**Background**

We rent thermal spray equipment to repair shops that rebuild worn rolls, shafts and casings. They need a floor-mounted six-axis robot arm that carries a plasma spray gun and wears a protective cover. Units change hands every few weeks, are set up by people who don't know them, and work amid abrasive dust, hot particles and glare. We will buy 200 a year.

**Goals**

- Reach 1,400 mm from the first axis to the wrist centre.
- Payload 10 kg at the tool flange, gun included.
- Spray level at any height from 1.4 to 1.8 m, on a wall 1.3 m ahead of the first axis. The gun's front stands 120 to 150 mm from the work, and the fitter must be able to check that distance.
- Turn 150° each way at the base, and roll the gun 150° each way with its lines connected.
- Return to a taught point within 0.2 mm.
- Change nozzle and electrode from the front, with the gun on the arm.
- Grease any joint without taking the whole cover off.
- Keep the axis positions through two years in store without power.

**Constraints**

- Tool flange to ISO 9409-1-50-4-M6, since hirers also fit their own tools.
- The foot fits on 1.2 m square of concrete floor, and the whole machine weighs at most 500 kg.
- The spray plant supplies 600 A at 80 V through two water-cooled cables, 27 mm thick with M16 x 1.5 nuts. It also supplies cooling water (28 L/min at 12 bar), argon at 5 bar in a 6 mm tube inside a 22 mm sheath, and powder in a 6 mm tube. The arc leaves about 20 kW in the gun.
- A separate cabinet, not part of this order, holds 200 V servo drives and a 24 V brake supply.
- Works cost below €35,000, without cabinet and spray plant.

## Design

**Reach, height and the load on the shoulder**

I start with the geometry. The shoulder axis stands 170 mm ahead of axis 1, the lower arm is 650 mm long, and the wrist centre lies 570 mm along and 140 mm above the elbow axis. Stretched out, that gives 170 + 650 + √(570² + 140²) = 1,407 mm.

For level spraying, the work surface lies 490 mm ahead of the wrist centre. With the wall at 1.3 m the wrist is 640 mm ahead of the shoulder, and can rise √(1,237² − 640²) = 1,058 mm above it. The gun sits another 226 mm up. With the base straight on the floor plate the gun would stop at about 1.75 m, short of 1.8. A longer arm would cure that, but it loads the shoulder. I put the base on a welded pedestal instead, its top 260 mm above the floor, and the limit becomes 1.99 m.

The worst load on axis 2 is the arm stretched out level. With estimated masses: (15 × 0.30 + 27.7 × 0.65 + 15 × 0.95 + 4 × 1.22 + 10 × 1.42) × 9.81 ≈ 550 N m. A 2 kW motor of 6.4 N m through 121 to 1 at 80% gives 620 N m, and the cycloidal reducer is rated at 780.

The other axes follow in the same way:

- **Axis 1** carries no weight, only inertia, about 73 kg m² stretched out. The reducer's 490 N m is the limit, and brings the arm to 140°/s in about 0.4 s.
- **Axis 3** needs about 145 N m. A 750 W motor gives 2.4 × 115 × 0.8 = 220.
- **Axis 4** needs 6 × 9.81 × 0.226 = 13 N m for the 6 kg gun on its side, plus about 10 for its lines. It has 57.
- **Axis 5** needs at most 20 N m for the gun and about 12 for the lines. Its strain wave unit is rated at 34, and with about 2 for the wrist's own weight that leaves no margin. The lines' pull is an estimate and has to be measured before release; if it asks more than 12, this axis needs a stronger drive.
- **Axis 6** needs 13 N m for the gun on its side, and up to about 10 for the lines. The unit is rated at 16, so the two together, 23 N m, lean on its peak of 34. That stays open: the axis needs a reducer rated above 23, and a larger motor or ratio too, since the present ones give 0.64 × 50 × 0.7 = 22.

The reducers' own bearings carry axes 1 to 4 and 6. Axis 5 has a ball bearing opposite its reducer, with 0.8 mm of float so that it doesn't fight the reducer for position. All motors are bought with brake and absolute encoder. Axes 1 and 2 share one motor size, and so do 5 and 6.

**Links that can be cast, and stops that can be renewed**

Milling the lower arm from solid would start from about 43 kg of aluminium and turn most of it into chips. The cost aim rules that out, and 200 a year doesn't pay for die-casting tools. So base, turret, lower arm, elbow housing and forearm are sand castings, drafted from their parting planes and milled where something seats.

The lower arm stands to one side, so that the drives of axes 2 and 3 lie in line through the joints. The weight beyond the elbow then hangs about 136 mm off the arm's middle and twists it with some 76 N m. An open channel of this section would twist by more than 1° over its length. A closed box with 9 mm side walls stays within a few hundredths of a degree between its windows. The windows cost some of that, but I need them to reach the reducer screws and the harness clip. Lower arm and forearm are A356 in T6.

Turret and elbow are ductile iron, because the end stops of axes 1 to 3 are 24 mm steel pins let 40 mm or more into them. Axis 2 at its peak of 1,850 N m pushes on a pin with 1,850 / 0.13 = 14 kN. The pins stay soft, so one struck at full speed bends and is renewed, which suits hired machines.

Motors 5 and 6 lie across the forearm, 180 and 255 mm behind the wrist, and drive by toothed belts. Motors at the wrist itself would save the belts, but would put 2.6 kg and two more housings beside the jet.

**Keeping dust out, and giving the lines their slack**

Rigid covers would need a sliding seal at every joint. I use five sections of aluminised cloth, cut as flat panels and sewn. Each has a zip, and its ends are drawn in by straps or drawcords. The elbow section's zip runs past the hose support, so it opens for greasing with the support in place.

The motor harness stays inside. It passes through the hollow reducers of axes 1 and 4 in smooth plastic bores, with loose loops between clips. Axis 1 has 0.54 m for 170°, or 315°/m for cable made for 360°/m.

The gun's lines measure 27, 27, 22 and 6 mm, far too much for axis 4's bore of 23 mm, so they run outside. A spring retractor on the elbow would manage their slack, but 5 kg there takes 32 of the 70 N m that axis 2 has spare, of which the lines' own weight needs a part too, and it is one more thing to buy and maintain. I let the lines slide over an acetal chute on the elbow, under a wide steel bow, down to loose loops on the floor. About 1.6 m hangs free at 2.2 kg/m, which pulls 35 N and takes the slack back. Against friction the wrist draws with about 50 N. Soft limits hold axis 4, axis 6 and their sum to ±180°, since more wrap would overload axis 6.

**The gun and its joint**

The body is phenolic laminate, turned, because it must keep electrode and nozzle circuits apart. Water sweeps the copper nozzle through a 0.5 mm gap of 46 mm² at 10 m/s. At 28 L/min, 20 kW warms it by 10 K. The seats step so that, with the collar off, nozzle, gas ring and electrode come out forward.

A turned steel adapter, with the bracket welded to it, meets the standard flange on a spigot and a dowel. The gun plate bolts to the bracket through 6.6 mm holes for M6, which alone would let a refitted gun stand up to 0.6 mm aside at the bolts, and a few millimetres at the spraying point. So two 6 mm dowels, pressed into the bracket 52 mm apart, place the plate: one fits a hole in it, the other a slot that points at the hole. Each 0.01 mm of play in that slot still becomes about 0.05 mm at the spraying point, 280 mm from the hole. A pointed rod in the collar lets the fitter teach the tool point again. It is taken out before the arc is lit. Left in, it would block the jet and throw molten steel, so before release it needs a holder with a switch in the spray plant's start circuit, which lets the arc be lit only with the rod in that holder. That need is missed so far: the switch must stand abrasive dust and answer to no other bar, and the buyer has to say how the plant's start circuit can take its contact.

**Assembly and service**

The floor plate is anchored first, then come pedestal, base and turret, lower arm, elbow with its drives, and the forearm with the wrist built in. The harness is made in three parts that meet at plugs in the base and on the elbow. Jacket, chute and gun go on last. Gauge-pin holes zero axes 1 to 5, and a gauge plate zeroes axis 6. The encoder cells sit on a lid of their own and can be changed with the supply on.

**Check**

- **Reach:** met, 1,407 mm.
- **Payload:** met for a tool whose centre lies within 0.16 m of axis 6 (16 N m / 98 N) and 0.32 m of axis 5 (34 N m, less 2 for the wrist itself, / 98 N). A 10 kg tool as high as this gun would exceed axis 6's rating. Ten kilograms on top of the gun would ask an estimated 629 N m of axis 2, rated at 620.
- **Level spraying, 1.4 to 1.8 m:** met. At 1.4 m the forearm points 32° down. From about 45° the gun's boots meet the jacket, so low work needs a tilted gun.
- **Spraying distance:** met, the rod marks 134 mm.
- **Base turn:** met for the arm, ±170°. Whether the gun's lines follow freely from their loops at full turn is to be tested.
- **Gun roll:** missed under the worst load; the range, ±180° within the soft limits, is to be tested. With arm and wrist both at their worst, the gas line has almost no slack left, so it needs a longer loop on the floor. Weight and line pull together can reach 23 N m, past axis 6's rating of 16, so that axis needs its stronger drive.
- **Repeatability:** to be tested. After a gun change it is missed until the point is taught again. Two dowels place a gun refitted at the bracket, but the shift they leave at the spraying point has to be measured before that teaching can be dropped, and again after many refits, since their holes in the gun plate are in laminate. After a change at the flange the point must still be taught again, since up to 0.144 mm of play at the spigot, 25 mm from the dowel, becomes 1.4 mm at the gun, 240 mm from it.
- **Nozzle and electrode change from the front:** met, behind four collar screws and the powder union.
- **Greasing:** met for axes 1 to 3, missed for axes 4 to 6. Five lubricators are reached with one section open at a time. The three strain wave units have none of their own, so their grease can be renewed only with the joint apart. Before release they must get grease ports, perhaps at a higher price, and each needs a lubricator and a vent within reach of one open section. With the units' maker it has to be worked out where their cases can be bored, and how the grease gets there through elbow, forearm and wrist.
- **Storage:** met, 4.8 Ah / 0.12 mA is over four years.
- **Tool flange:** met, with four M6 threads and a 6 mm dowel hole on a 50 mm circle, a 31.5 mm H7 bore and a 63 mm h8 rim.
- **Floor space:** met, 1,080 mm square. The loops lie outside it, to about 1.2 m behind the axis, and must be kept clear.
- **Mass:** met by estimate, 430 kg. A 30 mm floor plate in place of 20 would break the limit.
- **Cost:** not costed. Sand castings, shared motor sizes and slack kept on the floor serve it, but all parts and labour have yet to be priced against the €35,000.
- **Dust, hot particles and glare:** not shown. Cloth, seams and zips have to be tried beside the jet, and the lines for wear where dust gets between them and the chute.
- **Frequent moves and new users:** not shown. The plugs are keyed, but 430 kg needs lifting points, and someone new to the machine has to try setting it up.

The model still lacks the lifting points, axis 6's stronger drive, the gas line's longer loop, the rod's holder with its switch, and the strain wave units' grease ports, lubricators and vents.

design.py (build123d, millimetres) builds the pieces and their assembly, and ends with product, the parts list, where each made piece names the folder of its shop programs. Its other words: bodies: what moves as one, the first standing still; joins: how the copies of a body hold; joints: a tree, each at 0 in the pose drawn; couples: gears, screws, belts and cables; cables: drawn only; order: each copy with the way it comes from, and how far; show: about six seconds of the product at work; stands: false if it is held, hung or bolted down; mounted: what a wall, door or bench holds; slings: cloth or cord fast to two bodies; yearly: how many are made in a year; spec: the ratings, loads, sizes and flows of such a product; drives: what moves each axis; tools: tool points with their payload; tolerances: datums, sizes and fits that matter, by piece. Part 1 of 6:

FILE: design.py
"""Six-axis arm of 1,400 mm reach in an aluminised cloth jacket, on a pedestal, with a plasma spray gun."""

import math
import random
from collections import namedtuple
from functools import cache
from itertools import combinations

from build123d import *


# ---------------------------------------------------------------- ways to state a size

X, Y, Z = Vector(1, 0, 0), Vector(0, 1, 0), Vector(0, 0, 1)
UP = (Align.CENTER, Align.CENTER, Align.MIN)
PITCH = {2: 0.4, 3: 0.5, 4: 0.7, 5: 0.8, 6: 1, 8: 1.25, 10: 1.5, 12: 1.75, 16: 2}  # ISO coarse
TAP_DRILL = {2: 1.6, 3: 2.5, 4: 3.3, 5: 4.2, 6: 5, 8: 6.8, 10: 8.5, 12: 10.2, 16: 14}
CLEAR = {2: 2.4, 3: 3.4, 4: 4.5, 5: 5.5, 6: 6.6, 8: 9, 10: 11, 12: 14, 16: 18}  # ISO 273
EDGE = 0.5  # lead-in on seats, spigots and shaft ends
EDGE_BREAK = 0.5  # on the free edges of steel plates that are too large to tumble
PLAY = 0.04  # comes off a spigot that slides into its bore
STOCK = 2  # on the cast faces that are machined
DRAFT = 2
TIGHT = 0.02  # comes off the hole of a dowel that is driven in
RING_CORD, GLAND_DEPTH, GLAND_W = 2, 1.5, 2.8  # O-rings are squeezed by a quarter

# kind: drill (through), countersink, blind, tap, tap through, ream, seat (milled and finished) or pocket (milled); sink: (diameter, height) cleared above the face
Holes = namedtuple("Holes", "face points d depth kind sink", defaults=("drill", None))
# outside, inside: half sections as (radius, z); grooves: (diameter, from, to)
Turned = namedtuple("Turned", "outside inside grooves", defaults=((), ()))
# Sheet, bent once. The foot reaches from toe to heel round its screws; the upright stands at the heel, and its outline, clips and tie slots are (x, height)
Angle = namedtuple("Angle", "wide toe heel screws outline clips slots", defaults=((), ()))
ANGLE_T, ANGLE_CORNER, TIE_SLOT = 3, 3, (4, 8)
CENTRE = [(0, 0)]


def facing(at, normal, x=None):
    """A face through a point. Its own x is the piece's x, or the piece's y where it looks along x."""
    return Plane(origin=at, z_dir=normal, x_dir=x or (Y if abs(normal.X) > 0.9 else X))


def level(z, normal=Z):
    return facing((0, 0, z), normal)


def polar(r, degrees, x=0, y=0):
    return x + r * math.cos(math.radians(degrees)), y + r * math.sin(math.radians(degrees))


def bolt_circle(d, n, start=0):
    return [polar(d / 2, start + 360 * k / n) for k in range(n)]


def corners(x, y):
    return [(x, y), (-x, y), (-x, -y), (x, -y)]


def places(holes, lift=0):
    """Where the screws of a pattern sit, lifted by what they clamp."""
    return [holes.face.location * Pos(*p, lift) for p in holes.points]


def gland(bore, z):
    """The groove for an O-ring."""
    return bore, z - GLAND_W / 2, z + GLAND_W / 2


def steps(z, *runs, bore=False, edge=EDGE):
    """A half section from z on. A run is (diameter, end), or (diameter, diameter at the end, end) for a cone. Sharp edges are chamfered."""
    points, way = [], 1 if bore else -1
    for k, run in enumerate(runs):
        r0, r1, end = run[0] / 2, run[-2] / 2, run[-1]
        before = way * (runs[k - 1][-2] / 2 - r0) if k else 2 * edge
        after = way * (runs[k + 1][0] / 2 - r1) if k < len(runs) - 1 else 2 * edge
        a, b = ((edge if gap > 1.2 * edge else max(gap, 0)) * (r0 == r1 > 0) for gap in (before, after))
        points += [(r0 + way * a, z), (r0, z + a), (r1, end - b), (r1 + way * b, end)]
        z = end
    return [p for k, p in enumerate(points) if not k or math.dist(p, points[k - 1]) > 1e-6]


# ---------------------------------------------------------------- axes, and the pose

FOOT_LEVEL = 260  # the arm's foot above the floor
SHOULDER_OUT, SHOULDER_UP = 170, 450
ARM_LENGTH = 650
ELBOW_OFFSET = 140
FOREARM_LENGTH = 570
WRIST_LENGTH = 100
LEAN, RISE = 9, 2  # the lower arm leans forward, the forearm rises; the wrist levels the gun
AXIS_2_BACK, AXIS_2_FORWARD = 85, 155  # from upright
AXIS_3_FOLDED, AXIS_3_OPEN = 34, 204  # between forearm and lower arm
GUN_BACK, GUN_UP = 110, 226  # the middle of the gun's rear face, from the flange

BASE = TURRET = Pos(0, 0, FOOT_LEVEL)
ARM = TURRET * Pos(-SHOULDER_OUT, 0, SHOULDER_UP) * Rot(0, -LEAN, 0)
ELBOW = ARM * Pos(0, 0, ARM_LENGTH) * Rot(0, LEAN + RISE, 0)
FOREARM = ELBOW * Pos(-FOREARM_LENGTH, 0, ELBOW_OFFSET)  # its origin is the wrist centre
WRIST = FOREARM * Rot(0, -RISE, 0)
TOOL = WRIST * Pos(-WRIST_LENGTH, 0, 0)
GUN = TOOL * facing((-GUN_BACK, 0, GUN_UP), -X, Z).location  # z along the jet, x up

# ---------------------------------------------------------------- bought drives

# Circular connectors: thread, pitch, grams of the plug, and what they are sold as. Power and encoder differ in size wherever they stand side by side
Connector = namedtuple("Connector", "d pitch grams rating")
PLUGS = {
    "Power plug": Connector(57.2, 1.6, 320, "MIL-DTL-5015 shell 36, 7 contacts of 46 A, 3 of 23 A and 16 of 13 A, 500 V"),
    "Panel plug": Connector(44.5, 1.4, 190, "MIL-DTL-5015 shell 28, 37 contacts, 500 V 13 A"),
    "Large plug": Connector(38.1, 1.4, 160, "MIL-DTL-5015 shell 24, 7 contacts, 500 V 46 A"),
    "Middle plug": Connector(23, 1, 70, "M23 power, 6 contacts, 630 V 28 A"),
}
# Flat servo connectors lie on a socket in the motor's side and are held by two screws: length along the cable, width
FlatPlug = namedtuple("FlatPlug", "length wide grams rating")
FLAT_PLUGS = {
    "Small plug": FlatPlug(24, 16, 9, "power and brake, 6 contacts, 250 V 6 A"),
    "Encoder plug": FlatPlug(22, 14, 7, "encoder, 8 contacts and screen, 30 V 1 A"),
    "Wrist encoder plug": FlatPlug(20, 12, 6, "encoder, 8 contacts and screen, 30 V 1 A"),
}
FLAT_HIGH, FLAT_SOCKET, FLAT_SPOUT, FLAT_SCREW = 13, 3, (9, 5), 2  # over the motor, with the socket; the socket alone; the cable's outlet
# In-line connectors, each a mated pair, break the harness in the base and on the elbow
InLine = namedtuple("InLine", "wide high length corner grams rating")
IN_LINE = {
    "Heavy connector": InLine(17, 24, 44, 1, 45, "power and brake, 6 contacts, 600 V 45 A"),
    "Light connector": InLine(14, 18, 40, 1, 18, "power and brake, 6 contacts, 600 V 23 A"),
    "Signal connector": InLine(13, 9, 30, 1, 6, "encoder, 8 contacts and screen, 250 V 3 A"),
    "Wrist power connector": InLine(15, 15, 76, 7.5, 34, "M12 power, M-coded, 6 contacts, 630 V 8 A, IP67"),
    "Wrist signal connector": InLine(15, 15, 76, 7.5, 28, "M12 signal, A-coded, 8 contacts and screen, 30 V 2 A, IP67"),
}
# They are tied down in fours, two power connectors under their two encoder connectors. By the tie: what it holds
TIED = {"Heavy tie": ("Heavy connector", "Signal connector"), "Light tie": ("Light connector", "Signal connector"), "Wrist tie": ("Wrist power connector", "Wrist signal connector")}
TIE_W, TIE_T = 4.8, 1.3

# AC servo motors: flange face on z = 0, shaft up
Motor = namedtuple("Motor", "side flange pilot pilot_h pcd screw stator brake encoder shaft shaft_l collar key key_l plugs seal")
BIG = Motor(130, 12, 110, 5, 145, 8, 125, 45, 25, 22, 45, 6, 6, 28, ("Large plug", "Encoder plug"), 2)
MIDDLE = Motor(80, 9, 70, 3, 90, 6, 100, 38, 22, 19, 35, 4, 6, 20, ("Middle plug", "Encoder plug"), 1.5)
SMALL = Motor(60, 7, 50, 3, 70, 5, 88, 32, 20, 14, 30, 4, 5, 20, ("Middle plug", "Encoder plug"), 1.5)
SHORT = SMALL._replace(stator=60, plugs=("Small plug", "Wrist encoder plug"), seal=0)
KEY_DEPTH = {3: 1.8, 5: 3, 6: 3.5}  # DIN 6885: in the shaft
KEY_HUB = {3: 1.4, 5: 2.3, 6: 2.8}  # DIN 6885: in the hub

# Reducers: the flange seats on z = 0, the output looks up and the input down
Reducer = namedtuple("Reducer", "od flange pcd n screw body depth out_z proud out_d out_pcd out_n out_screw out_depth shaft bore in_d in_z in_pcd in_screw ratio")
R1 = Reducer(222, 22, 204, 8, 10, 182, 22, 48, 4, 150, 110, 8, 10, 20, 62, 50, 72, 26, 61, 5, 41)  # cycloidal, hollow
R2 = Reducer(200, 20, 184, 12, 8, 166, 30, 50, 4, 140, 110, 8, 10, 18, 40, 22, 40, 45, 0, 0, 121)  # cycloidal
R3 = Reducer(150, 16, 134, 12, 6, 116, 25, 45, 4, 100, 76, 8, 8, 17, 32, 19, 32, 52, 0, 0, 115)  # cycloidal
R4 = Reducer(147, 11, 132, 12, 5, 115, 32.5, 25, 3.5, 97, 72, 12, 5, 7.5, 44, 36, 54, 39.5, 45, 4, 50)  # strain wave, hollow unit 32; its bearing takes 580 N m, and a stop of axis 3 asks 425
R5 = Reducer(95, 8, 84, 12, 3, 74, 25.5, 19, 3.5, 62, 46, 8, 4, 6, 26, 21, 34, 31.5, 27.5, 3, 80)  # strain wave, hollow unit 20
R6 = Reducer(84, 7, 74, 12, 3, 64, 28.5, 20, 3.5, 54, 40, 12, 3, 4.5, 24, 19, 32, 35.5, 25.5, 3, 50)  # strain wave, hollow unit 17
RING_BELOW = 4  # O-ring in the pilot of a cycloidal reducer
REGISTER = 2.5  # depth of the seats that centre hub, wrist body and tool flange on the strain wave units' outputs


def case_circle(r):
    return bolt_circle(r.pcd, r.n, 180 / r.n)


def output_circle(r):
    return bolt_circle(r.out_pcd, r.out_n)


def input_circle(r):
    return bolt_circle(r.in_pcd, 6)


def motor_circle(m):
    return bolt_circle(m.pcd, 4, 45)


# ---------------------------------------------------------------- end stops and mastering

# A dog is a steel pin, let 40 mm or more into the iron of one link; a lug cast on the next link meets it just beyond the range.
# It stands the drive's peak torque (14 kN on axis 2). Struck at full speed and load it bends at about 22 kN, takes the 300 J in 14 mm, and is renewed.
STOP_D, STOP_L, STOP_SOCKET, STOP_BOSS, STOP_PAD, STOP_SCREW = 24, 100, 40, 24, 20, 8
STOP_1_AT, STOP_2_AT, STOP_3_AT, OVERRUN = 145, 130, 105, 1.5
STOP_2_TURN, STOP_3_TURN = 30, 18  # the arm's lugs stand off its middle line, which keeps the dogs out of the cutters' way
BUFFER, LUG_R = (44, STOP_D, 46), 18  # on axes 2 and 3 a polyurethane sleeve takes the light blows
STOP_DOG = Turned(steps(0, (STOP_D - PLAY, STOP_L), edge=1))
DOG_THREAD = Holes(level(0, -Z), CENTRE, STOP_SCREW, 17, "tap")
# Each encoder is zeroed with a gauge pin through two holes, which line up with the lower arm upright and forearm and wrist level.
# On axis 6 a gauge plate joins the flange's dowel hole to a hole in the wrist's nose.
ARM_GAUGE, WRIST_GAUGE, GAUGE_EAR = 8, 4, 12


def stop_angle(radius):
    """Degrees from the lug, at the end of its range, to the dog."""
    return OVERRUN + 2 * math.degrees(math.asin((BUFFER[0] / 2 + LUG_R) / (2 * radius)))


# ---------------------------------------------------------------- floor plate and pedestal

FLOOR_SIDE, FLOOR_T, ANCHOR_AT = 1080, 20, 510
PLATE_CORNER = 3
RIM_SIDE, RIM_T, RIM_OPENING, RIM_BOLT_AT = 800, 12, 620, 375
SKIRT_FOOT, SKIRT_TOP, SKIRT_T = 690, 424, 6  # across the sloping sides, outside
TOP_SIDE, TOP_T, TOP_OPENING = 430, 20, 120
SKIRT_H = FOOT_LEVEL - TOP_T - RIM_T - FLOOR_T
SKIRT_LEAN = math.degrees(math.atan2((SKIRT_FOOT - SKIRT_TOP) / 2, SKIRT_H))
SKIRT_IN = SKIRT_T * math.cos(math.radians(SKIRT_LEAN))  # the plates meet at their inner edges, and the weld fills the vee between their square ends
SKIRT_SLANT = (SKIRT_H - SKIRT_T * math.sin(math.radians(SKIRT_LEAN))) / math.cos(math.radians(SKIRT_LEAN))
SKIRT_LOW = SKIRT_FOOT - 2 * SKIRT_IN
SKIRT_HIGH = SKIRT_LOW - 2 * SKIRT_SLANT * math.sin(math.radians(SKIRT_LEAN))
FOOT_BOLTS, FOOT_DOWELS = corners(130, 130), [(0, 142), (0, -142)]
FLOOR_ANCHORS = Holes(level(FLOOR_T), corners(ANCHOR_AT, ANCHOR_AT), CLEAR[16], FLOOR_T)
FLOOR_THREADS = Holes(level(FLOOR_T), corners(RIM_BOLT_AT, RIM_BOLT_AT), 12, FLOOR_T, "tap through")
RIM_HOLES = Holes(level(RIM_T), FLOOR_THREADS.points, CLEAR[12], RIM_T)
TOP_THREADS = Holes(level(TOP_T), FOOT_BOLTS, 16, TOP_T, "tap through")
TOP_DOWELS = Holes(level(TOP_T), FOOT_DOWELS, 10 - TIGHT, TOP_T, "ream")

# ---------------------------------------------------------------- base

BASE_FOOT, BASE_FOOT_T, BASE_CORNER = 310, 20, 25
BASE_LOW_R, BASE_TOP_R, BASE_H, BASE_WALL, BASE_CEILING = 128, 92, 152, 9, 130
BOX_BACK, BOX_WIDE, BOX_H, BOX_CEILING, BOX_END, BOX_DRAFT = 200, 222, 120, 98, 12, 1.5  # the connector box, whose thick roof carries the lug, and its end wall
WINDOW, BATTERY_WINDOW, WINDOW_UP = (116, 68, 6), (56, 68, 6), 62  # width, height, corner
AXIS_1_SEAT = 150
BASE_LUG, BASE_LUG_END, GAUGE_1_AT = 24, 182, 132
SEAL_1, SEAL_6, CROSS_SEAL = (45, 62, 8), (65, 85, 8), (15, 24, 7)  # DIN 3760: shaft, bore, width
PANEL_FACE, BATTERY_FACE = facing((BOX_BACK, 34, WINDOW_UP), X), facing((BOX_BACK, -68, WINDOW_UP), X)
PANEL, BATTERY_LID, PANEL_T = (134, 96, 8), (66, 96, 8), 3  # the cells come out on a lid of their own, with the supply on and the harness untouched
PANEL_SCREWS, BATTERY_SCREWS = [(x, y) for y in (40, -40) for x in (-58, 0, 58)], corners(24, 40)
BASE_BOLTS = Holes(level(BASE_FOOT_T - 2), FOOT_BOLTS, CLEAR[16], BASE_FOOT_T - 2, "drill", (28, 3))
BASE_DOWEL = Holes(level(0, -Z), FOOT_DOWELS[1:], 10, BASE_FOOT_T, "ream")
# That hole locates the base. The other dowel only clocks it, in a slot that points at the hole, so any base goes onto any pedestal
FOOT_SLOT = (12, BASE_DOWEL.d + PLAY)  # length, width
FOOT_SLOT_AT = facing(BASE_DOWEL.face.from_local_coords(FOOT_DOWELS[0]), -Z, Y)
BASE_PILOT = Holes(level(BASE_H), CENTRE, R1.out_d, BASE_H - AXIS_1_SEAT, "seat")
BASE_RING = 65  # O-ring that keeps the grease from the screw holes
BASE_GLAND = Holes(level(AXIS_1_SEAT), CENTRE, BASE_RING + 2.5 * RING_CORD, GLAND_DEPTH, "pocket")
BASE_SEAL = Holes(level(AXIS_1_SEAT - GLAND_DEPTH), CENTRE, SEAL_1[1], SEAL_1[2] - GLAND_DEPTH, "seat")
BASE_THROAT = Holes(level(AXIS_1_SEAT - SEAL_1[2]), CENTRE, R1.bore, AXIS_1_SEAT - SEAL_1[2] - BASE_CEILING + 1, "pocket")
BASE_SCREWS = Holes(level(BASE_CEILING + 2, -Z), output_circle(R1), CLEAR[R1.out_screw], AXIS_1_SEAT - BASE_CEILING - 2, "drill", (18, 3))
BASE_TOOLING = Holes(level(BASE_H), bolt_circle(R1.out_pcd, 4, 22.5), CLEAR[6], BASE_H - BASE_CEILING)  # hold the casting on the mill
BASE_GAUGE = Holes(level(BASE_H), [(GAUGE_1_AT, 0)], ARM_GAUGE, 10, "seat")
BASE_PANEL = Holes(PANEL_FACE, PANEL_SCREWS, 5, 8, "tap")
BASE_BATTERY = Holes(BATTERY_FACE, BATTERY_SCREWS, 5, 8, "tap")
Socket = namedtuple("Socket", "plug at flange centres back screw")
SOCKETS, SOCKET_BACK = [Socket("Power plug", (-29, 0), 63.5, 49.2, 52, 4), Socket("Panel plug", (31, -11), 50.8, 39.7, 41, 3)], 16  # power, signal
BOARD, BOARD_T, BOARD_GAP, BOARD_PLUG = (50, 62), 1.6, 8, (-21, 0)
BOARD_HOLES = Holes(level(BOARD_T), corners(21, 27), 3.2, BOARD_T)
CELL_AT = (8.8, 26)  # the plus terminal of an AA holder
BOARD_PEGS = Holes(level(BOARD_T), [(s * CELL_AT[0] + 6 * end, 23.25 * end) for s in (1, -1) for end in (1, -1)], 2.6, BOARD_T)
PANEL_HOLES = Holes(level(PANEL_T), PANEL_SCREWS, CLEAR[5], PANEL_T)
PANEL_SOCKETS = [Holes(level(PANEL_T), [s.at], s.back + 0.5, PANEL_T) for s in SOCKETS]
PANEL_THREADS = [Holes(facing((*s.at, PANEL_T), Z), corners(s.centres / 2, s.centres / 2), s.screw, PANEL_T, "tap through") for s in SOCKETS]
PANEL_EARTH = Holes(level(PANEL_T), [(14, 25)], CLEAR[6], PANEL_T)
BATTERY_HOLES = Holes(level(PANEL_T), BATTERY_SCREWS, CLEAR[5], PANEL_T)
BATTERY_POSTS = Holes(level(PANEL_T), BOARD_HOLES.points, CLEAR[3], PANEL_T)
# The tray on the connector plate carries the twelve in-line connectors and the first clip. It draws out of the window with the plate, on the slack of axis 1's loop.
TRAY_AT, TRAY_W, TRAY_L, TRAY_ROW, TRAY_SHELF = (41, 24), 26, 210, 96, 30  # on the plate; the strip; the middle and the length of the connectors' shelf
HEAVY_BAY, LIGHT_BAY = (2 * IN_LINE[name].wide for name in ("Heavy connector", "Light connector"))
TRAY_SLOTS = [TRAY_W / 2 - k * (LIGHT_BAY + TIE_SLOT[0]) + TIE_SLOT[0] / 2 for k in (1, 2)]
TRAY_SIDE = TRAY_SLOTS[1] - TIE_SLOT[0] / 2 - HEAVY_BAY
TRAY = Angle(
    TRAY_W, 8, 13, Holes(level(0, -Z), [(-7, 0), (7, 0)], 4, ANGLE_T, "tap through"),
    [(TRAY_W / 2, TRAY_L), (-TRAY_W / 2, TRAY_L), *[(x, TRAY_ROW + s * TRAY_SHELF / 2) for x, s in ((-TRAY_W / 2, 1), (TRAY_SIDE, 1), (TRAY_SIDE, -1), (-TRAY_W / 2, -1))]],
    [(-5, TRAY_L - 10)], [(x, TRAY_ROW) for x in TRAY_SLOTS],
)
PANEL_TRAY = Holes(facing((*TRAY_AT, PANEL_T), Z), TRAY.screws.points, CLEAR[4], PANEL_T)
# The skirt is strapped to a hoop, which stands on four legs outside the sweep of axis 1's dog
HOOP_R, HOOP_T, HOOP_H, HOOP_TOP, LEG_W, LEG_TURN = 170, 3, 25, 194, 20, 58
LEG_H = HOOP_TOP - BASE_FOOT_T - 5
LEG = Angle(LEG_W, 8, 15, Holes(level(ANGLE_T), CENTRE, CLEAR[6], ANGLE_T), [(LEG_W / 2, LEG_H), (-LEG_W / 2, LEG_H)])
LEG_AT, LEG_TURNS = math.sqrt((HOOP_R - HOOP_T) ** 2 - (LEG_W / 2) ** 2) - LEG.heel, (LEG_TURN, 180 - LEG_TURN, 180 + LEG_TURN, -LEG_TURN)
BASE_LEGS = Holes(level(BASE_FOOT_T), [polar(LEG_AT, a) for a in LEG_TURNS], 6, 12, "tap")

# ---------------------------------------------------------------- turret

TURRET_R, TURRET_LOW, TURRET_TOP, CHAMBER_R, CHAMBER_TOP = 122, AXIS_1_SEAT + R1.out_z, 266, 88, 243
Gear = namedtuple("Gear", "module teeth width")
GEAR_1, PINION_1, GEAR_4, PINION_4, BACKLASH = Gear(2, 82, 18), Gear(2, 28, 20), Gear(1, 61, 13), Gear(1, 47, 13), 0.08
MOTOR_1_AT = GEAR_1.module * (GEAR_1.teeth + PINION_1.teeth) / 2
TONGUE_HALF, TONGUE_END, TONGUE_CORNER = 70, 178, 24  # the lobe that carries motor 1
SHOULDER_R, NECK_FRONT, NECK_BACK, NECK_KNEE = 114, -168, -62, 250
DOG_CHEEK, GAUGE_1_T = -28, 14  # the neck's foot is widened round the dog of axis 1
RELIEF, RELIEF_UP = (76, 54, 14), 312  # lightens the neck
MOTOR_FACE, OUTPUT_FACE = -15, 95  # axes 2 and 3, across the arm
AXIS_2_SEAT, AXIS_3_SEAT = OUTPUT_FACE - R2.out_z, OUTPUT_FACE - R3.out_z
PAD = 4  # machined faces stand proud of the cast ones
POCKET_FLOOR = 7
DOG_FOOT, DOG_WEB, LUG_TIP = -3, 6, 75  # across the arm: the floor of the dogs' sockets, the iron behind it, and the end of the arm's lugs
THROAT_L = POCKET_FLOOR + 2 - MOTOR_FACE + STOCK
SHOULDER_IN, SHOULDER_OUTER = facing((-SHOULDER_OUT, AXIS_2_SEAT, SHOULDER_UP), Y), facing((-SHOULDER_OUT, MOTOR_FACE, SHOULDER_UP), -Y)
MOTOR_1_FACE, MOTOR_1_SEAT = facing((0, -MOTOR_1_AT, TURRET_TOP), Z), (BIG.side + 16, BIG.side + 12, 12)
GUARD_1_AT, GUARD_SCREWS = (14, 64), [(-10, 0), (10, 0)]
DECK, DECK_AT = (71, 132, 12), (0, 28)  # machined for the cable tube and the guard
TUBE_1_SCREWS = bolt_circle(58, 4, 45)
TURRET_PILOT = Holes(level(TURRET_LOW, -Z), CENTRE, R1.body, R1.depth + 1, "seat")
TURRET_CASE = Holes(level(TURRET_LOW, -Z), case_circle(R1), R1.screw, 20, "tap")
TURRET_STOP = Holes(level(TURRET_LOW, -Z), [(-STOP_1_AT, 0)], STOP_D, STOP_SOCKET, "seat")
TURRET_STOP_SCREW = Holes(facing((NECK_FRONT, 0, TURRET_LOW + STOP_SOCKET / 2 + 10), -X), CENTRE, STOP_SCREW, -NECK_FRONT - STOP_1_AT - STOP_D / 2 + 1, "tap through")
TURRET_GAUGE = Holes(level(TURRET_LOW, -Z), [(GAUGE_1_AT, 0)], ARM_GAUGE, GAUGE_1_T, "ream")
TURRET_TUBE = Holes(level(TURRET_TOP), CENTRE, SEAL_1[0], TURRET_TOP - CHAMBER_TOP + 1, "seat")
TURRET_TUBE_SCREWS = Holes(level(TURRET_TOP), TUBE_1_SCREWS, 4, 9, "tap")
TURRET_GUARD = Holes(facing((*GUARD_1_AT, TURRET_TOP), Z, -X), GUARD_SCREWS, 6, 12, "tap")
TURRET_GREASE = Holes(level(TURRET_TOP), [(62, 30), (-46, 60)], 6, TURRET_TOP - CHAMBER_TOP, "tap through", (14, 7))  # lubricator, vent
TURRET_TOOLING = Holes(level(TURRET_LOW, -Z), bolt_circle(228, 4, 45), 8, TURRET_TOP - TURRET_LOW + 6)  # hold the casting on the mill
MOTOR_1_PILOT = Holes(MOTOR_1_FACE, CENTRE, BIG.pilot, BIG.pilot_h + 1, "seat")
MOTOR_1_POCKET = Holes(MOTOR_1_FACE.offset(-MOTOR_1_PILOT.depth), CENTRE, 66, 52, "pocket")
PINION_CORE_H = 44  # so much of that pocket is cored; the skin over it is milled away
MOTOR_1_SCREWS = Holes(MOTOR_1_FACE, motor_circle(BIG), BIG.screw, 15, "tap")
SHOULDER_PILOT = Holes(SHOULDER_IN, CENTRE, R2.body, R2.depth + 1, "seat")
SHOULDER_CASE = Holes(SHOULDER_IN, case_circle(R2), R2.screw, 17, "tap")
SHOULDER_STOPS = Holes(SHOULDER_IN, [polar(STOP_2_AT, way * (swing + stop_angle(STOP_2_AT)) + STOP_2_TURN - 90) for way, swing in ((1, AXIS_2_BACK), (-1, AXIS_2_FORWARD))], STOP_D, AXIS_2_SEAT - DOG_FOOT, "seat")
SHOULDER_STOP_SCREWS = Holes(SHOULDER_OUTER.offset(MOTOR_FACE - DOG_FOOT + DOG_WEB), [(x, -y) for x, y in SHOULDER_STOPS.points], CLEAR[STOP_SCREW], DOG_WEB, "drill", (15, 3))
SHOULDER_GAUGE = Holes(SHOULDER_OUTER.offset(-PAD), [(0, STOP_2_AT)], ARM_GAUGE, -2 * (MOTOR_FACE + PAD), "ream")
MOTOR_2_PILOT = Holes(SHOULDER_OUTER, CENTRE, BIG.pilot, BIG.pilot_h + 1, "seat")
MOTOR_2_THROAT = Holes(SHOULDER_IN.offset(POCKET_FLOOR + 1 - AXIS_2_SEAT), CENTRE, R2.in_d + 8, THROAT_L, "pocket")
MOTOR_2_SCREWS = Holes(SHOULDER_OUTER, motor_circle(BIG), BIG.screw, 15, "tap")
SHOULDER_GREASE = Holes(SHOULDER_OUTER, [(0, 73), (0, -73)], 6, POCKET_FLOOR - MOTOR_FACE, "tap through")
GEAR_RECESS, GEAR_1_WEB = 3, 11
GEAR_1_BLANK = Turned(steps(0, (GEAR_1.module * (GEAR_1.teeth + 2), GEAR_1.width)), steps(0, (R1.in_d, GEAR_RECESS), (R1.bore, GEAR_1_WEB), (140, GEAR_1.width), bore=True))
GEAR_1_HOLES = Holes(level(GEAR_1_WEB), input_circle(R1), CLEAR[R1.in_screw], GEAR_1_WEB)
PINION_1_L = BIG.shaft_l - BIG.collar + 0.5
PINION_1_BOSS = (32, 1)  # the end washer bears on it, and the teeth stand back by its height, clear of the reducer's case
PINION_1_BLANK = Turned(steps(0, PINION_1_BOSS, (PINION_1.module * (PINION_1.teeth + 2), PINION_1.width), (38, PINION_1_L)), steps(0, (BIG.shaft, PINION_1_L), bore=True))
END_WASHER = (28, 3)
TUBE_1_L, TUBE_1_FLANGE, TUBE_1_BORE, TUBE_1_RING = 130, 5, 39, (SEAL_1[0] - 2 * GLAND_DEPTH, -10)
TUBE_1 = Turned(steps(-TUBE_1_L, (SEAL_1[0] - PLAY, 0), (68, TUBE_1_FLANGE), edge=1), steps(-TUBE_1_L, (TUBE_1_BORE, TUBE_1_FLANGE), bore=True, edge=1), [gland(*TUBE_1_RING)])
TUBE_1_HOLES = Holes(level(TUBE_1_FLANGE), TUBE_1_SCREWS, CLEAR[4], TUBE_1_FLANGE)
LINER_BORE, LINER_MOUTH, LINER_FIT = 33, 37, 0.1  # the plastic liner keeps the harness off the steel; its neck is pressed into the tube
LINER_1 = Turned(
    steps(-TUBE_1_L - 5, (TUBE_1_BORE - 0.2, -17), (TUBE_1_BORE - 0.2, TUBE_1_BORE + LINER_FIT, -15), (TUBE_1_BORE + LINER_FIT, TUBE_1_FLANGE), (46, TUBE_1_FLANGE + 4), edge=0),
    steps(-TUBE_1_L - 5, (LINER_MOUTH - 2, LINER_BORE, -TUBE_1_L - 2), (LINER_BORE, TUBE_1_FLANGE), (LINER_BORE, LINER_MOUTH, TUBE_1_FLANGE + 4), bore=True, edge=0),
)
GUARD_W, GUARD_TOE, GUARD_HEEL, GUARD_H, GUARD_T, GUARD_EYE, GUARD_CORNER = 36, 10, 28, 88, ANGLE_T, 76, 10
GUARD_CLIP = Holes(facing((0, GUARD_HEEL, GUARD_EYE), Y), CENTRE, CLEAR[5], GUARD_T)
GROMMET_HOLE, GROMMET_BORE, GROMMET_LIP = 40, 32, 3  # in the arm's covers, where the harness twists
# Rubber-lined P-clips hold the harness on both sides of axes 1 to 4. By the number of cables: the clip's size, and the bundle that swells it
BUNDLES = {12: (25, 25.4), 8: (18, 18.6), 4: (13, 13.7)}
BAND_W, BAND_T, BAND_LINER, BAND_LEG, BAND_ROOM = 12, 0.8, 1.5, 6, 4.5  # the legs are long enough for the screw's head to pass the loop

# ---------------------------------------------------------------- lower arm

ARM_HUB, ARM_HEAD, ARM_WAIST = 100, 72, 1500  # radii at the shoulder, at the elbow and of the hollow flanks
# It is a closed box, with a window over each ring of screws, and a hatch over the harness's clip
ARM_PAD, ARM_FACE, ARM_FLOOR, ARM_RIBS, ARM_ROOF, ARM_RIM, ARM_WALL, ARM_RIB = OUTPUT_FACE - 2, 101, 112, 126, 162, 170, 9, 12
ARM_HATCH = (285, 70)  # height, diameter
ARM_WINDOWS, ARM_COVER_LAP, ARM_COVER_T = [(0, 142), (ARM_LENGTH, 104), ARM_HATCH], 14, 2
ARM_LUGS = [polar(STOP_2_AT, 90 - STOP_2_TURN), polar(STOP_3_AT, -90 - STOP_3_TURN, 0, ARM_LENGTH)]
THICK_WASHER = {8: (21, 8.4, 4), 10: (25, 10.5, 4)}  # DIN 7349
ARM_PADS = [(0, R2.out_d / 2 + 7), (ARM_LENGTH, R3.out_d / 2 + 7)]
WAIST_Z = ((ARM_WAIST + ARM_HUB) ** 2 - (ARM_WAIST + ARM_HEAD) ** 2 + ARM_LENGTH**2) / (2 * ARM_LENGTH)
WAIST_X = math.sqrt((ARM_WAIST + ARM_HUB) ** 2 - WAIST_Z**2)


def arm_half_width(z):
    return WAIST_X - math.sqrt(ARM_WAIST**2 - (z - WAIST_Z) ** 2)


def cover_circle(window):
    count, start = (4, 45) if window == ARM_HATCH[1] else (6, 0)
    return bolt_circle(window + ARM_COVER_LAP, count, start)


ARM_OUTER = facing((0, ARM_PAD, 0), -Y)
ARM_PILOT_2 = Holes(ARM_OUTER, CENTRE, R2.out_d, OUTPUT_FACE - ARM_PAD, "seat")
ARM_PILOT_3 = Holes(ARM_OUTER, [(0, ARM_LENGTH)], R3.out_d, OUTPUT_FACE - ARM_PAD, "seat")
GAUGE_3 = polar(STOP_3_AT, STOP_3_TURN - 90)
ARM_GAUGES = Holes(facing((0, ARM_FACE, 0), -Y), [*SHOULDER_GAUGE.points, (GAUGE_3[0], ARM_LENGTH + GAUGE_3[1])], ARM_GAUGE, 6, "seat")
ARM_SCREWS_2 = Holes(facing((0, ARM_FLOOR - STOCK, 0), Y), output_circle(R2), CLEAR[R2.out_screw], ARM_FLOOR - STOCK - OUTPUT_FACE, "drill", (THICK_WASHER[10][0] + 2, 6))
ARM_SCREWS_3 = Holes(facing((0, ARM_FLOOR - STOCK, ARM_LENGTH), Y), output_circle(R3), CLEAR[R3.out_screw], ARM_FLOOR - STOCK - OUTPUT_FACE, "drill", (THICK_WASHER[8][0] + 2, 6))
ARM_TOOLING = Holes(facing((0, ARM_FACE, 0), -Y), [(0, 220), (0, 450)], 6, ARM_RIM + STOCK - ARM_FACE)  # hold the casting on the mill, and are plugged
ARM_COVERS = [Holes(facing((0, ARM_RIM, z), Y), cover_circle(d), 5, ARM_RIM - ARM_ROOF + 1, "tap through") for z, d in ARM_WINDOWS]
ARM_COVER_SEATS = [Holes(facing((0, ARM_RIM + STOCK, z), Y), CENTRE, d + 2 * ARM_COVER_LAP + 2, STOCK, "pocket") for z, d in ARM_WINDOWS]
ARM_CLIP = Holes(facing((15, ARM_FACE, ARM_HATCH[0]), -Y), CENTRE, 5, ARM_FLOOR - ARM_FACE, "tap through")

# ---------------------------------------------------------------- elbow housing

ELBOW_R, BARREL_FRONT, BARREL_BACK, BARREL_R, BARREL_BACK_R, LOBE_R, LOBE_FRONT = 80, -50, 9, 75, 58, 42, -26
MOTOR_4_AT = GEAR_4.module * (GEAR_4.teeth + PINION_4.teeth) / 2
GEAR_ROOM, PINION_ROOM, ROOM_FRONT = 42, 30, -18.5
SADDLE, SADDLE_WIDE, GAUGE_4_AT = ELBOW_OFFSET + 76, 80, 77  # the pad under the hose support
LID_T = 8
ELBOW_IN, ELBOW_OUTER = facing((0, AXIS_3_SEAT, 0), Y), facing((0, MOTOR_FACE, 0), -Y)
AXIS_4_FACE, LID_FACE = facing((BARREL_FRONT, 0, ELBOW_OFFSET), -X), facing((BARREL_BACK, 0, ELBOW_OFFSET), X)
LID_SCREWS = [polar(50, a) for a in (0, 58, 105, -105, -50)] + [polar(36, a, -MOTOR_4_AT) for a in (90, 180, -90)]
LID_DOWELS = [polar(50, 80), (-33, -42)]  # they fix the gears' centre distance
ELBOW_PILOT = Holes(ELBOW_IN, CENTRE, R3.body, R3.depth + 1, "seat")
ELBOW_CASE = Holes(ELBOW_IN, case_circle(R3), R3.screw, 16, "tap")
ELBOW_STOPS = Holes(ELBOW_IN, [polar(STOP_3_AT, 180 + STOP_3_TURN - swing + way * stop_angle(STOP_3_AT)) for way, swing in ((1, AXIS_3_FOLDED), (-1, AXIS_3_OPEN))], STOP_D, AXIS_3_SEAT - DOG_FOOT, "seat")
ELBOW_STOP_SCREWS = SHOULDER_STOP_SCREWS._replace(face=ELBOW_OUTER.offset(MOTOR_FACE - DOG_FOOT + DOG_WEB), points=[(x, -y) for x, y in ELBOW_STOPS.points])
ELBOW_GAUGE = SHOULDER_GAUGE._replace(face=ELBOW_OUTER.offset(-PAD), points=[GAUGE_3])
MOTOR_3_PILOT = Holes(ELBOW_OUTER, CENTRE, MIDDLE.pilot, MIDDLE.pilot_h + 1, "seat")
MOTOR_3_THROAT = Holes(ELBOW_IN.offset(POCKET_FLOOR + 1 - AXIS_3_SEAT), CENTRE, R3.in_d + 8, THROAT_L, "pocket")
MOTOR_3_SCREWS = Holes(ELBOW_OUTER, motor_circle(MIDDLE), MIDDLE.screw, 14, "tap")
ELBOW_GREASE = Holes(ELBOW_OUTER, [(0, -47), (0, 47)], 6, POCKET_FLOOR - MOTOR_FACE, "tap through")
AXIS_4_PILOT = Holes(AXIS_4_FACE, CENTRE, R4.body, R4.depth + 1, "seat")
AXIS_4_CASE = Holes(AXIS_4_FACE, case_circle(R4), R4.screw, 11, "tap")
AXIS_4_GAUGE = Holes(facing((BARREL_FRONT, 0, ELBOW_OFFSET - GAUGE_4_AT), -X), CENTRE, WRIST_GAUGE, 6, "seat")
ELBOW_LID = Holes(LID_FACE, LID_SCREWS, 5, 10, "tap")
ELBOW_DOWEL = Holes(LID_FACE, LID_DOWELS[1:], 6, 9, "seat")
# That hole locates the lid. The upper dowel only clocks it, in a slot that points at the hole, so both go in however their distance scatters
DOWEL_SLOT = (7, ELBOW_DOWEL.d + PLAY / 2)  # length, width
DOWEL_SLOT_AT = facing(LID_FACE.from_local_coords(LID_DOWELS[0]), X, LID_FACE.from_local_coords(LID_DOWELS[0]) - LID_FACE.from_local_coords(LID_DOWELS[1]))
ELBOW_SADDLE = Holes(level(SADDLE), [(x, y) for x in (-41, 0) for y in (31, -31)], 6, 12, "tap")
# The harness plate lies across the top of the lid: the clip that ends axis 3's loop, the wrist's four connectors, and the clip that starts axis 4's loop
RACK_AT, RACK_W, RACK_ENDS, RACK_ROW, RACK_FRONT = (39, 18), 28, (-139, 65), -28, 11  # on the lid; the foot's width; the strip's ends; the connectors; its edge above the lid
RACK_BACK = RACK_FRONT + 2 * IN_LINE["Wrist power connector"].wide
RACK = Angle(
    RACK_W, 8, 16, Holes(level(ANGLE_T), [(-8, 0), (8, 0)], CLEAR[6], ANGLE_T),
    [(RACK_W / 2, RACK_FRONT), (RACK_ENDS[1], RACK_FRONT), (RACK_ENDS[1], RACK_BACK), (RACK_ENDS[0], RACK_BACK), (RACK_ENDS[0], RACK_FRONT), (-RACK_W / 2, RACK_FRONT)],
    [(RACK_ENDS[1] - 10, RACK_FRONT + 8), (RACK_ENDS[0] + 10, RACK_FRONT + 8)],
)
TUBE_4_D, TUBE_4_SEAT, TUBE_4_FLANGE, TUBE_4_SCREWS = 26.6, 32, (46, 5), bolt_circle(39, 3, 90)
LID_HOLES = Holes(level(LID_T), LID_SCREWS, CLEAR[5], LID_T)
LID_PINS = Holes(level(LID_T), LID_DOWELS, 6 - TIGHT, LID_T, "ream")
LID_GREASE = Holes(level(LID_T), [polar(34, -110), polar(34, -20)], 6, LID_T, "tap through")  # lubricator, vent
LID_PILOT = Holes(level(LID_T), [(-MOTOR_4_AT, 0)], SMALL.pilot, LID_T, "seat")
LID_TUBE = Holes(level(LID_T), CENTRE, TUBE_4_SEAT, LID_T, "seat")
LID_TUBE_SCREWS = Holes(level(LID_T), TUBE_4_SCREWS, 3, 5.3, "tap")
LID_MOTOR = Holes(facing((-MOTOR_4_AT, 0, LID_T), Z), motor_circle(SMALL), SMALL.screw, LID_T, "tap through")
LID_RACK = Holes(facing((*RACK_AT, LID_T), Z), RACK.screws.points, 6, LID_T, "tap through")
LID_LOBE = 43
# The tube is the inner wall of the gears' grease room: an O-ring seals it in the lid, and three screws hold it against the V-ring's drag
TUBE_4_L, TUBE_4_BORE, TUBE_4_STEP, TUBE_4_RING = 98, 23, LID_T + 3, (TUBE_4_SEAT - 2 * GLAND_DEPTH, -LID_T / 2)
TUBE_4 = Turned(
    steps(-TUBE_4_L, (TUBE_4_D, -TUBE_4_STEP), (TUBE_4_SEAT - 0.1, 0), TUBE_4_FLANGE),
    steps(-TUBE_4_L, (TUBE_4_BORE, 1), (TUBE_4_BORE, TUBE_4_BORE + 4, TUBE_4_FLANGE[1]), bore=True),
    [gland(*TUBE_4_RING)],
)
TUBE_4_HOLES = Holes(level(TUBE_4_FLANGE[1]), TUBE_4_SCREWS, CLEAR[3], TUBE_4_FLANGE[1])
GEAR_4_BLANK = Turned(steps(0, (GEAR_4.module * (GEAR_4.teeth + 2), GEAR_4.width), edge=0.3), steps(0, (R4.in_d, GEAR_RECESS), (28, GEAR_4.width), bore=True))
GEAR_4_HOLES = Holes(level(GEAR_4.width), input_circle(R4), CLEAR[R4.in_screw], GEAR_4.width)
V_RING_W = BARREL_BACK + LID_T - TUBE_4_STEP - (BARREL_FRONT + R4.in_z - GEAR_RECESS + GEAR_4.width)  # between the tube's step and the gear's face, which its lip presses on
V_RING_LIP, V_RING_GRIP = 0.8, 0.97  # how far the lip is bent back; the free bore, as a share of the tube
PINION_4_L, SUNK_WASHER = SMALL.shaft_l - SMALL.collar + 0.5, (20, 3)  # the washer draws the pinion onto the shaft's collar
PINION_4_BLANK = Turned(steps(0, (PINION_4.module * (PINION_4.teeth + 2), PINION_4.width), (30, PINION_4_L), edge=0.3), steps(0, (SMALL.shaft, PINION_4_L), bore=True))
PINION_4_SCREW = Holes(facing((15, 0, 18), X), CENTRE, 4, 15 - SMALL.shaft / 2 - KEY_HUB[SMALL.key], "tap through")

# ---------------------------------------------------------------- forearm

HUB_T, HUB_RIM, HUB_D, HUB_BOSS, HUB_SPIGOT = 12, 8, 164, 108, 90
HUB_CIRCLE = [polar(74.5, a + b) for a in (90, -90) for b in (-20, -8, 8, 20)]  # above and below the fork, so that a straight driver passes it
FOREARM_HUB = Turned(steps(-REGISTER, (HUB_BOSS, HUB_T - HUB_RIM), (HUB_D, HUB_T), (HUB_SPIGOT - PLAY, HUB_T + 3)), steps(-REGISTER, (R4.out_d, 0), (R4.shaft + 4, HUB_T + 3), bore=True))
HUB_SCREWS = Holes(level(7), output_circle(R4), CLEAR[R4.out_screw], 7, "drill", (10, HUB_T + 3 - 7))
HUB_THREADS = Holes(level(HUB_T), HUB_CIRCLE, 6, HUB_RIM, "tap through")
HUB_GAUGE = Holes(level(HUB_T), [(0, GAUGE_4_AT)], WRIST_GAUGE + 1, HUB_RIM)
HUB_RELIEF = Holes(level(HUB_T), [polar(68, a + b) for a in (0, 180) for b in range(-40, 41, 20)], 18, HUB_RIM)  # lighten the rim where it has no screws
FOREARM_END = FOREARM_LENGTH + BARREL_FRONT - R4.out_z - HUB_T
ROOT_T, NECK_R, NECK_BORE, NECK_FROM = 14, 42, 33, 430
FORK_R, FORK_BACK, FORK_WIDE, FORK_WALL, FORK_DRAFT = 65, 320, 114, 8, 1.5
FORK_GAP, FORK_ROOT, CHEEK, LEDGE = 48, 120, 57, 82  # half gap and root of the fork; seats of the wrist and of the motors
MOTOR_5_AT, MOTOR_6_AT, MOTOR_WINDOW = 180, 255, (152, 78, 10)
LEDGE_AT, LEDGE_SEAT = (MOTOR_5_AT + MOTOR_6_AT) / 2, (156, 106, 10)
SLIDE, SLIDE_T, SLIDE_SLOTS, SLIDE_TRAVEL = (66, 104, 10), 6, corners(20, 45), 8  # a spring balance draws the slide to the belt's tension while its screws are tightened
FORK_BOSS, GASKET_T, GASKET_SQUEEZED, SIDE_T = 6, 1, 0.8, 2.5
SIDE_SCREWS = [polar(56, a) for a in (150, 90, -90, -150)] + [(x, s * z) for x, z in ((110, 56), (FORK_BACK - 10, 30)) for s in (1, -1)]
FOREARM_PILOT = Holes(facing((FOREARM_END, 0, 0), X), CENTRE, HUB_SPIGOT, 4, "seat")

FOREARM_SCREWS = Holes(facing((FOREARM_END, 0, 0), X), HUB_CIRCLE, CLEAR[6], ROOT_T)
FOREARM_GAUGE = Holes(FOREARM_SCREWS.face, [(0, -GAUGE_4_AT)], WRIST_GAUGE, ROOT_T, "ream")
GAUGE_5 = [(-R5.pcd / 2, 0)]
FORK_GAUGE = Holes(facing((0, CHEEK, 0), Y), GAUGE_5, WRIST_GAUGE, CHEEK - FORK_GAP, "ream")
CLIP_PAD, CLIP_PAD_AT, NECK_FLANK = 44, 350, 62  # a flat inside the neck, and the spot faces outside it
ACCESS_D = 14  # for the driver, across from the clip's screw
FOREARM_CLIP = Holes(facing((CLIP_PAD_AT, -NECK_FLANK, 0), -Y), CENTRE, 5, NECK_FLANK - CLIP_PAD, "tap through", (10, 9))
FOREARM_ACCESS = Holes(facing((CLIP_PAD_AT, NECK_FLANK + 2, 0), Y), CENTRE, ACCESS_D, 11, "drill", (ACCESS_D + 6, 9))
FOREARM_TOOLING = [Holes(facing((0, side * (LEDGE + STOCK), 0), Y * side), [(88, 36), (88, -36), (302, 0)], 6, LEDGE - FORK_GAP + 6) for side in (-1, 1)]  # hold the casting on the mill; those that lead outside are plugged
ROOT_RELIEF = (44, 6)  # behind the flange, for the screws' heads: radius, width


def fork_holes(side):
    """The seats and threads in one side of the forearm: -1 is the side of axis 5's reducer, 1 that of the cross shaft."""
    way, seat = Y * side, CHEEK - REGISTER * (side < 0)
    return [
        Holes(facing((0, side * seat, 0), way), CENTRE, R5.body, seat - FORK_GAP + 1, "seat", (R5.od + 2, CHEEK - seat + 6)),
        Holes(facing((0, side * seat, 0), way), case_circle(R5)[:: 1 if side < 0 else 2], R5.screw, seat - FORK_GAP, "tap through"),
        Holes(facing((MOTOR_5_AT if side < 0 else MOTOR_6_AT, side * LEDGE, 0), way), SLIDE_SLOTS, 5, FORK_WALL, "tap through"),
        Holes(facing((0, side * FORK_WIDE, 0), way), SIDE_SCREWS, 4, 10, "tap"),
    ]


SLIDE_PILOT = Holes(level(0, -Z), CENTRE, SHORT.pilot, SLIDE_T, "seat")
SLIDE_MOTOR = Holes(level(0, -Z), motor_circle(SHORT), SHORT.screw, SLIDE_T, "tap through")

# HTD 5M belts and pulleys
BELT_PITCH, BELT_W, BELT_BACK, BELT_LAND, BELT_AT = 5, 9, 1.17, 0.57, 105
BELT_TOOTH = [(0.58, 1.94), (1.07, 1.6), (1.44, 0.97), (1.7, 0)]
PULLEY_TEETH, PULLEY_FACE, PULLEY_FLANGE, PULLEY_RIM, PULLEY_HUB, PULLEY_HUB_L = 28, 11, 49, 1.5, 30, 8
PULLEY_R = PULLEY_TEETH * BELT_PITCH / (2 * math.pi)
GROOVE_W, GROOVE_DEPTH = 3.2, 2.2
PULLEY_AT = BELT_AT - PULLEY_FACE / 2 - PULLEY_RIM - PULLEY_HUB_L

# ---------------------------------------------------------------- wrist

WRIST_HALF, WRIST_R, WRIST_WALL, WRIST_BORE = 46, 40, 9, 56
NOSE, NOSE_FRONT, NOSE_BACK = (2 * WRIST_HALF, 106, 36), -97, -50
NOSE_GROOVE, NOSE_LIP, NOSE_GROOVE_W = 1.5, 2.5, 30  # the wrist bag's cuff is strapped into it, behind the lip
NOSE_WAIST = (NOSE[0] - 2 * NOSE_GROOVE, NOSE[1] - 2 * NOSE_GROOVE, NOSE[2] - NOSE_GROOVE)
BEVEL, BEVEL_BORE, BEVEL_HUB, BEVEL_BACK = Gear(1.5, 24, 7), 10, 19, 30  # mitre gears: back face from the apex
STUB_T = 4
AXIS_6_FACE = facing((-BEVEL_BACK - STUB_T - R6.in_z, 0, 0), -X)
AXIS_5_AT = facing((0, REGISTER - WRIST_HALF - R5.out_z, 0), Y)
TRUNNION_SCREWS = bolt_circle(65, 6, 30)
WRIST_MOUTH = Holes(facing((NOSE_FRONT, 0, 0), -X), CENTRE, SEAL_6[1], AXIS_6_FACE.origin.X - NOSE_FRONT, "seat")
AXIS_6_PILOT = Holes(AXIS_6_FACE, CENTRE, R6.body, R6.depth + 1, "seat")
WRIST_THROAT = Holes(AXIS_6_FACE.offset(-AXIS_6_PILOT.depth), CENTRE, 42, 26, "pocket")
AXIS_6_CASE = Holes(AXIS_6_FACE, case_circle(R6), R6.screw, 7, "tap")
WRIST_ROOM = Holes(facing((0, WRIST_HALF, 0), Y), CENTRE, WRIST_BORE, 2 * WRIST_HALF - WRIST_WALL, "seat")
WRIST_TRUNNION = Holes(facing((0, WRIST_HALF, 0), Y), TRUNNION_SCREWS, 4, 8, "tap")
WRIST_PILOT = Holes(facing((0, -WRIST_HALF, 0), -Y), CENTRE, R5.out_d, REGISTER, "seat")
WRIST_EYE = Holes(WRIST_PILOT.face.offset(-REGISTER), CENTRE, R5.shaft + 4, WRIST_WALL - REGISTER + 1, "pocket")
WRIST_SCREWS = Holes(WRIST_EYE.face, output_circle(R5), CLEAR[R5.out_screw], WRIST_WALL - REGISTER)
WRIST_SIDE_GAUGE = Holes(WRIST_ROOM.face, GAUGE_5, WRIST_GAUGE, 6, "seat")
WRIST_NOSE_GAUGE = Holes(facing((NOSE_FRONT, 0, 48), -X), CENTRE, WRIST_GAUGE, 6, "seat")
FLANK_TURN = math.degrees(math.atan2(NOSE[1] / 2, NOSE_BACK) - math.acos(WRIST_R / math.hypot(NOSE[1] / 2, NOSE_BACK)))  # where a flank leaves the drum
FLANKS = [X.rotate(Axis.Y, side * FLANK_TURN) for side in (1, -1)]
WRIST_GREASE = [Holes(facing(way * WRIST_R, way, Y), [(0, math.copysign(6, way.Z))], 6, WRIST_R - WRIST_BORE / 2 + 2, "tap through") for way in FLANKS]  # lubricator and vent of the mitre gears' room
PULLEY_5_L = GEAR_RECESS + REGISTER + 3 + PULLEY_FACE
PULLEY_5_BLANK = Turned(steps(0, (PULLEY_FLANGE, PULLEY_5_L - PULLEY_FACE), (2 * (PULLEY_R - BELT_LAND), PULLEY_5_L), edge=0.3), steps(0, (R5.in_d, GEAR_RECESS), (0, PULLEY_5_L), bore=True))
PULLEY_5_HOLES = Holes(level(GEAR_RECESS + 8), input_circle(R5), CLEAR[R5.in_screw], 8, "drill", (6, PULLEY_5_L - GEAR_RECESS - 8))
# The trunnion, its cap and the cross shaft are measured from the wrist centre
SMALL_BEARING, WRIST_BEARING = (15, 28, 7), (40, 52, 7)  # 6902, 6808
INNER_BEARING, OUTER_BEARING, TRUNNION_FLANGE, CAP_T = BEVEL_BACK + 3, 79, 4, 10
SEAL_FLOOR = OUTER_BEARING - CROSS_SEAL[2] - 1  # a lip seal, behind the outer bearing, keeps the mitre gears' grease from the belt
TRUNNION = Turned(
    steps(INNER_BEARING, (38, WRIST_HALF - 5), (WRIST_BORE - PLAY, WRIST_HALF), (R5.body - 1, WRIST_HALF + TRUNNION_FLANGE), (43, CHEEK), (WRIST_BEARING[0], CHEEK + WRIST_BEARING[2] + 1), (38, OUTER_BEARING + SMALL_BEARING[2])),
    steps(INNER_BEARING, (SMALL_BEARING[1], INNER_BEARING + SMALL_BEARING[2]), (CROSS_SEAL[1], SEAL_FLOOR - 3), (21, SEAL_FLOOR), (CROSS_SEAL[1], OUTER_BEARING), (SMALL_BEARING[1], OUTER_BEARING + SMALL_BEARING[2]), bore=True),
)
TRUNNION_HOLES = Holes(level(WRIST_HALF + TRUNNION_FLANGE), TRUNNION_SCREWS, CLEAR[4], TRUNNION_FLANGE)
BEARING_FLOAT = 0.8  # the reducer locates the wrist, not this bearing, however the trunnion is shimmed
BEARING_CAP = Turned(steps(CHEEK - 2, (R5.body - PLAY, CHEEK), (R5.od, CHEEK + CAP_T)), steps(CHEEK - 2, (WRIST_BEARING[1], CHEEK + WRIST_BEARING[2] + BEARING_FLOAT), (48, CHEEK + CAP_T), bore=True))
CAP_HOLES = Holes(level(CHEEK + CAP_T), fork_holes(1)[1].points, CLEAR[3], CAP_T)
CAP_GAUGE = Holes(CAP_HOLES.face, GAUGE_5, WRIST_GAUGE + 1, CAP_T)
CLIP = (14.3, 1, 1.1)  # DIN 471 for 15: groove, ring, groove width
CLIP_AT, SHAFT_END, BEVEL_SEAT = OUTER_BEARING + SMALL_BEARING[2], PULLEY_AT + PULLEY_HUB_L + PULLEY_FACE + 2 * PULLEY_RIM, 16
CROSS_SHAFT = Turned(steps(BEVEL_SEAT, (BEVEL_BORE - PLAY / 2, BEVEL_BACK), (19, INNER_BEARING), (SMALL_BEARING[0], PULLEY_AT), (SHORT.shaft - PLAY / 2, SHAFT_END)), (), [(CLIP[0], CLIP_AT, CLIP_AT + CLIP[2])])
BEVEL_KEY, BEVEL_KEY_L, BEVEL_KEY_AT = 3, 10, 23
SHAFT_KEY_L, SHAFT_KEY_AT = 16, PULLEY_AT + 11
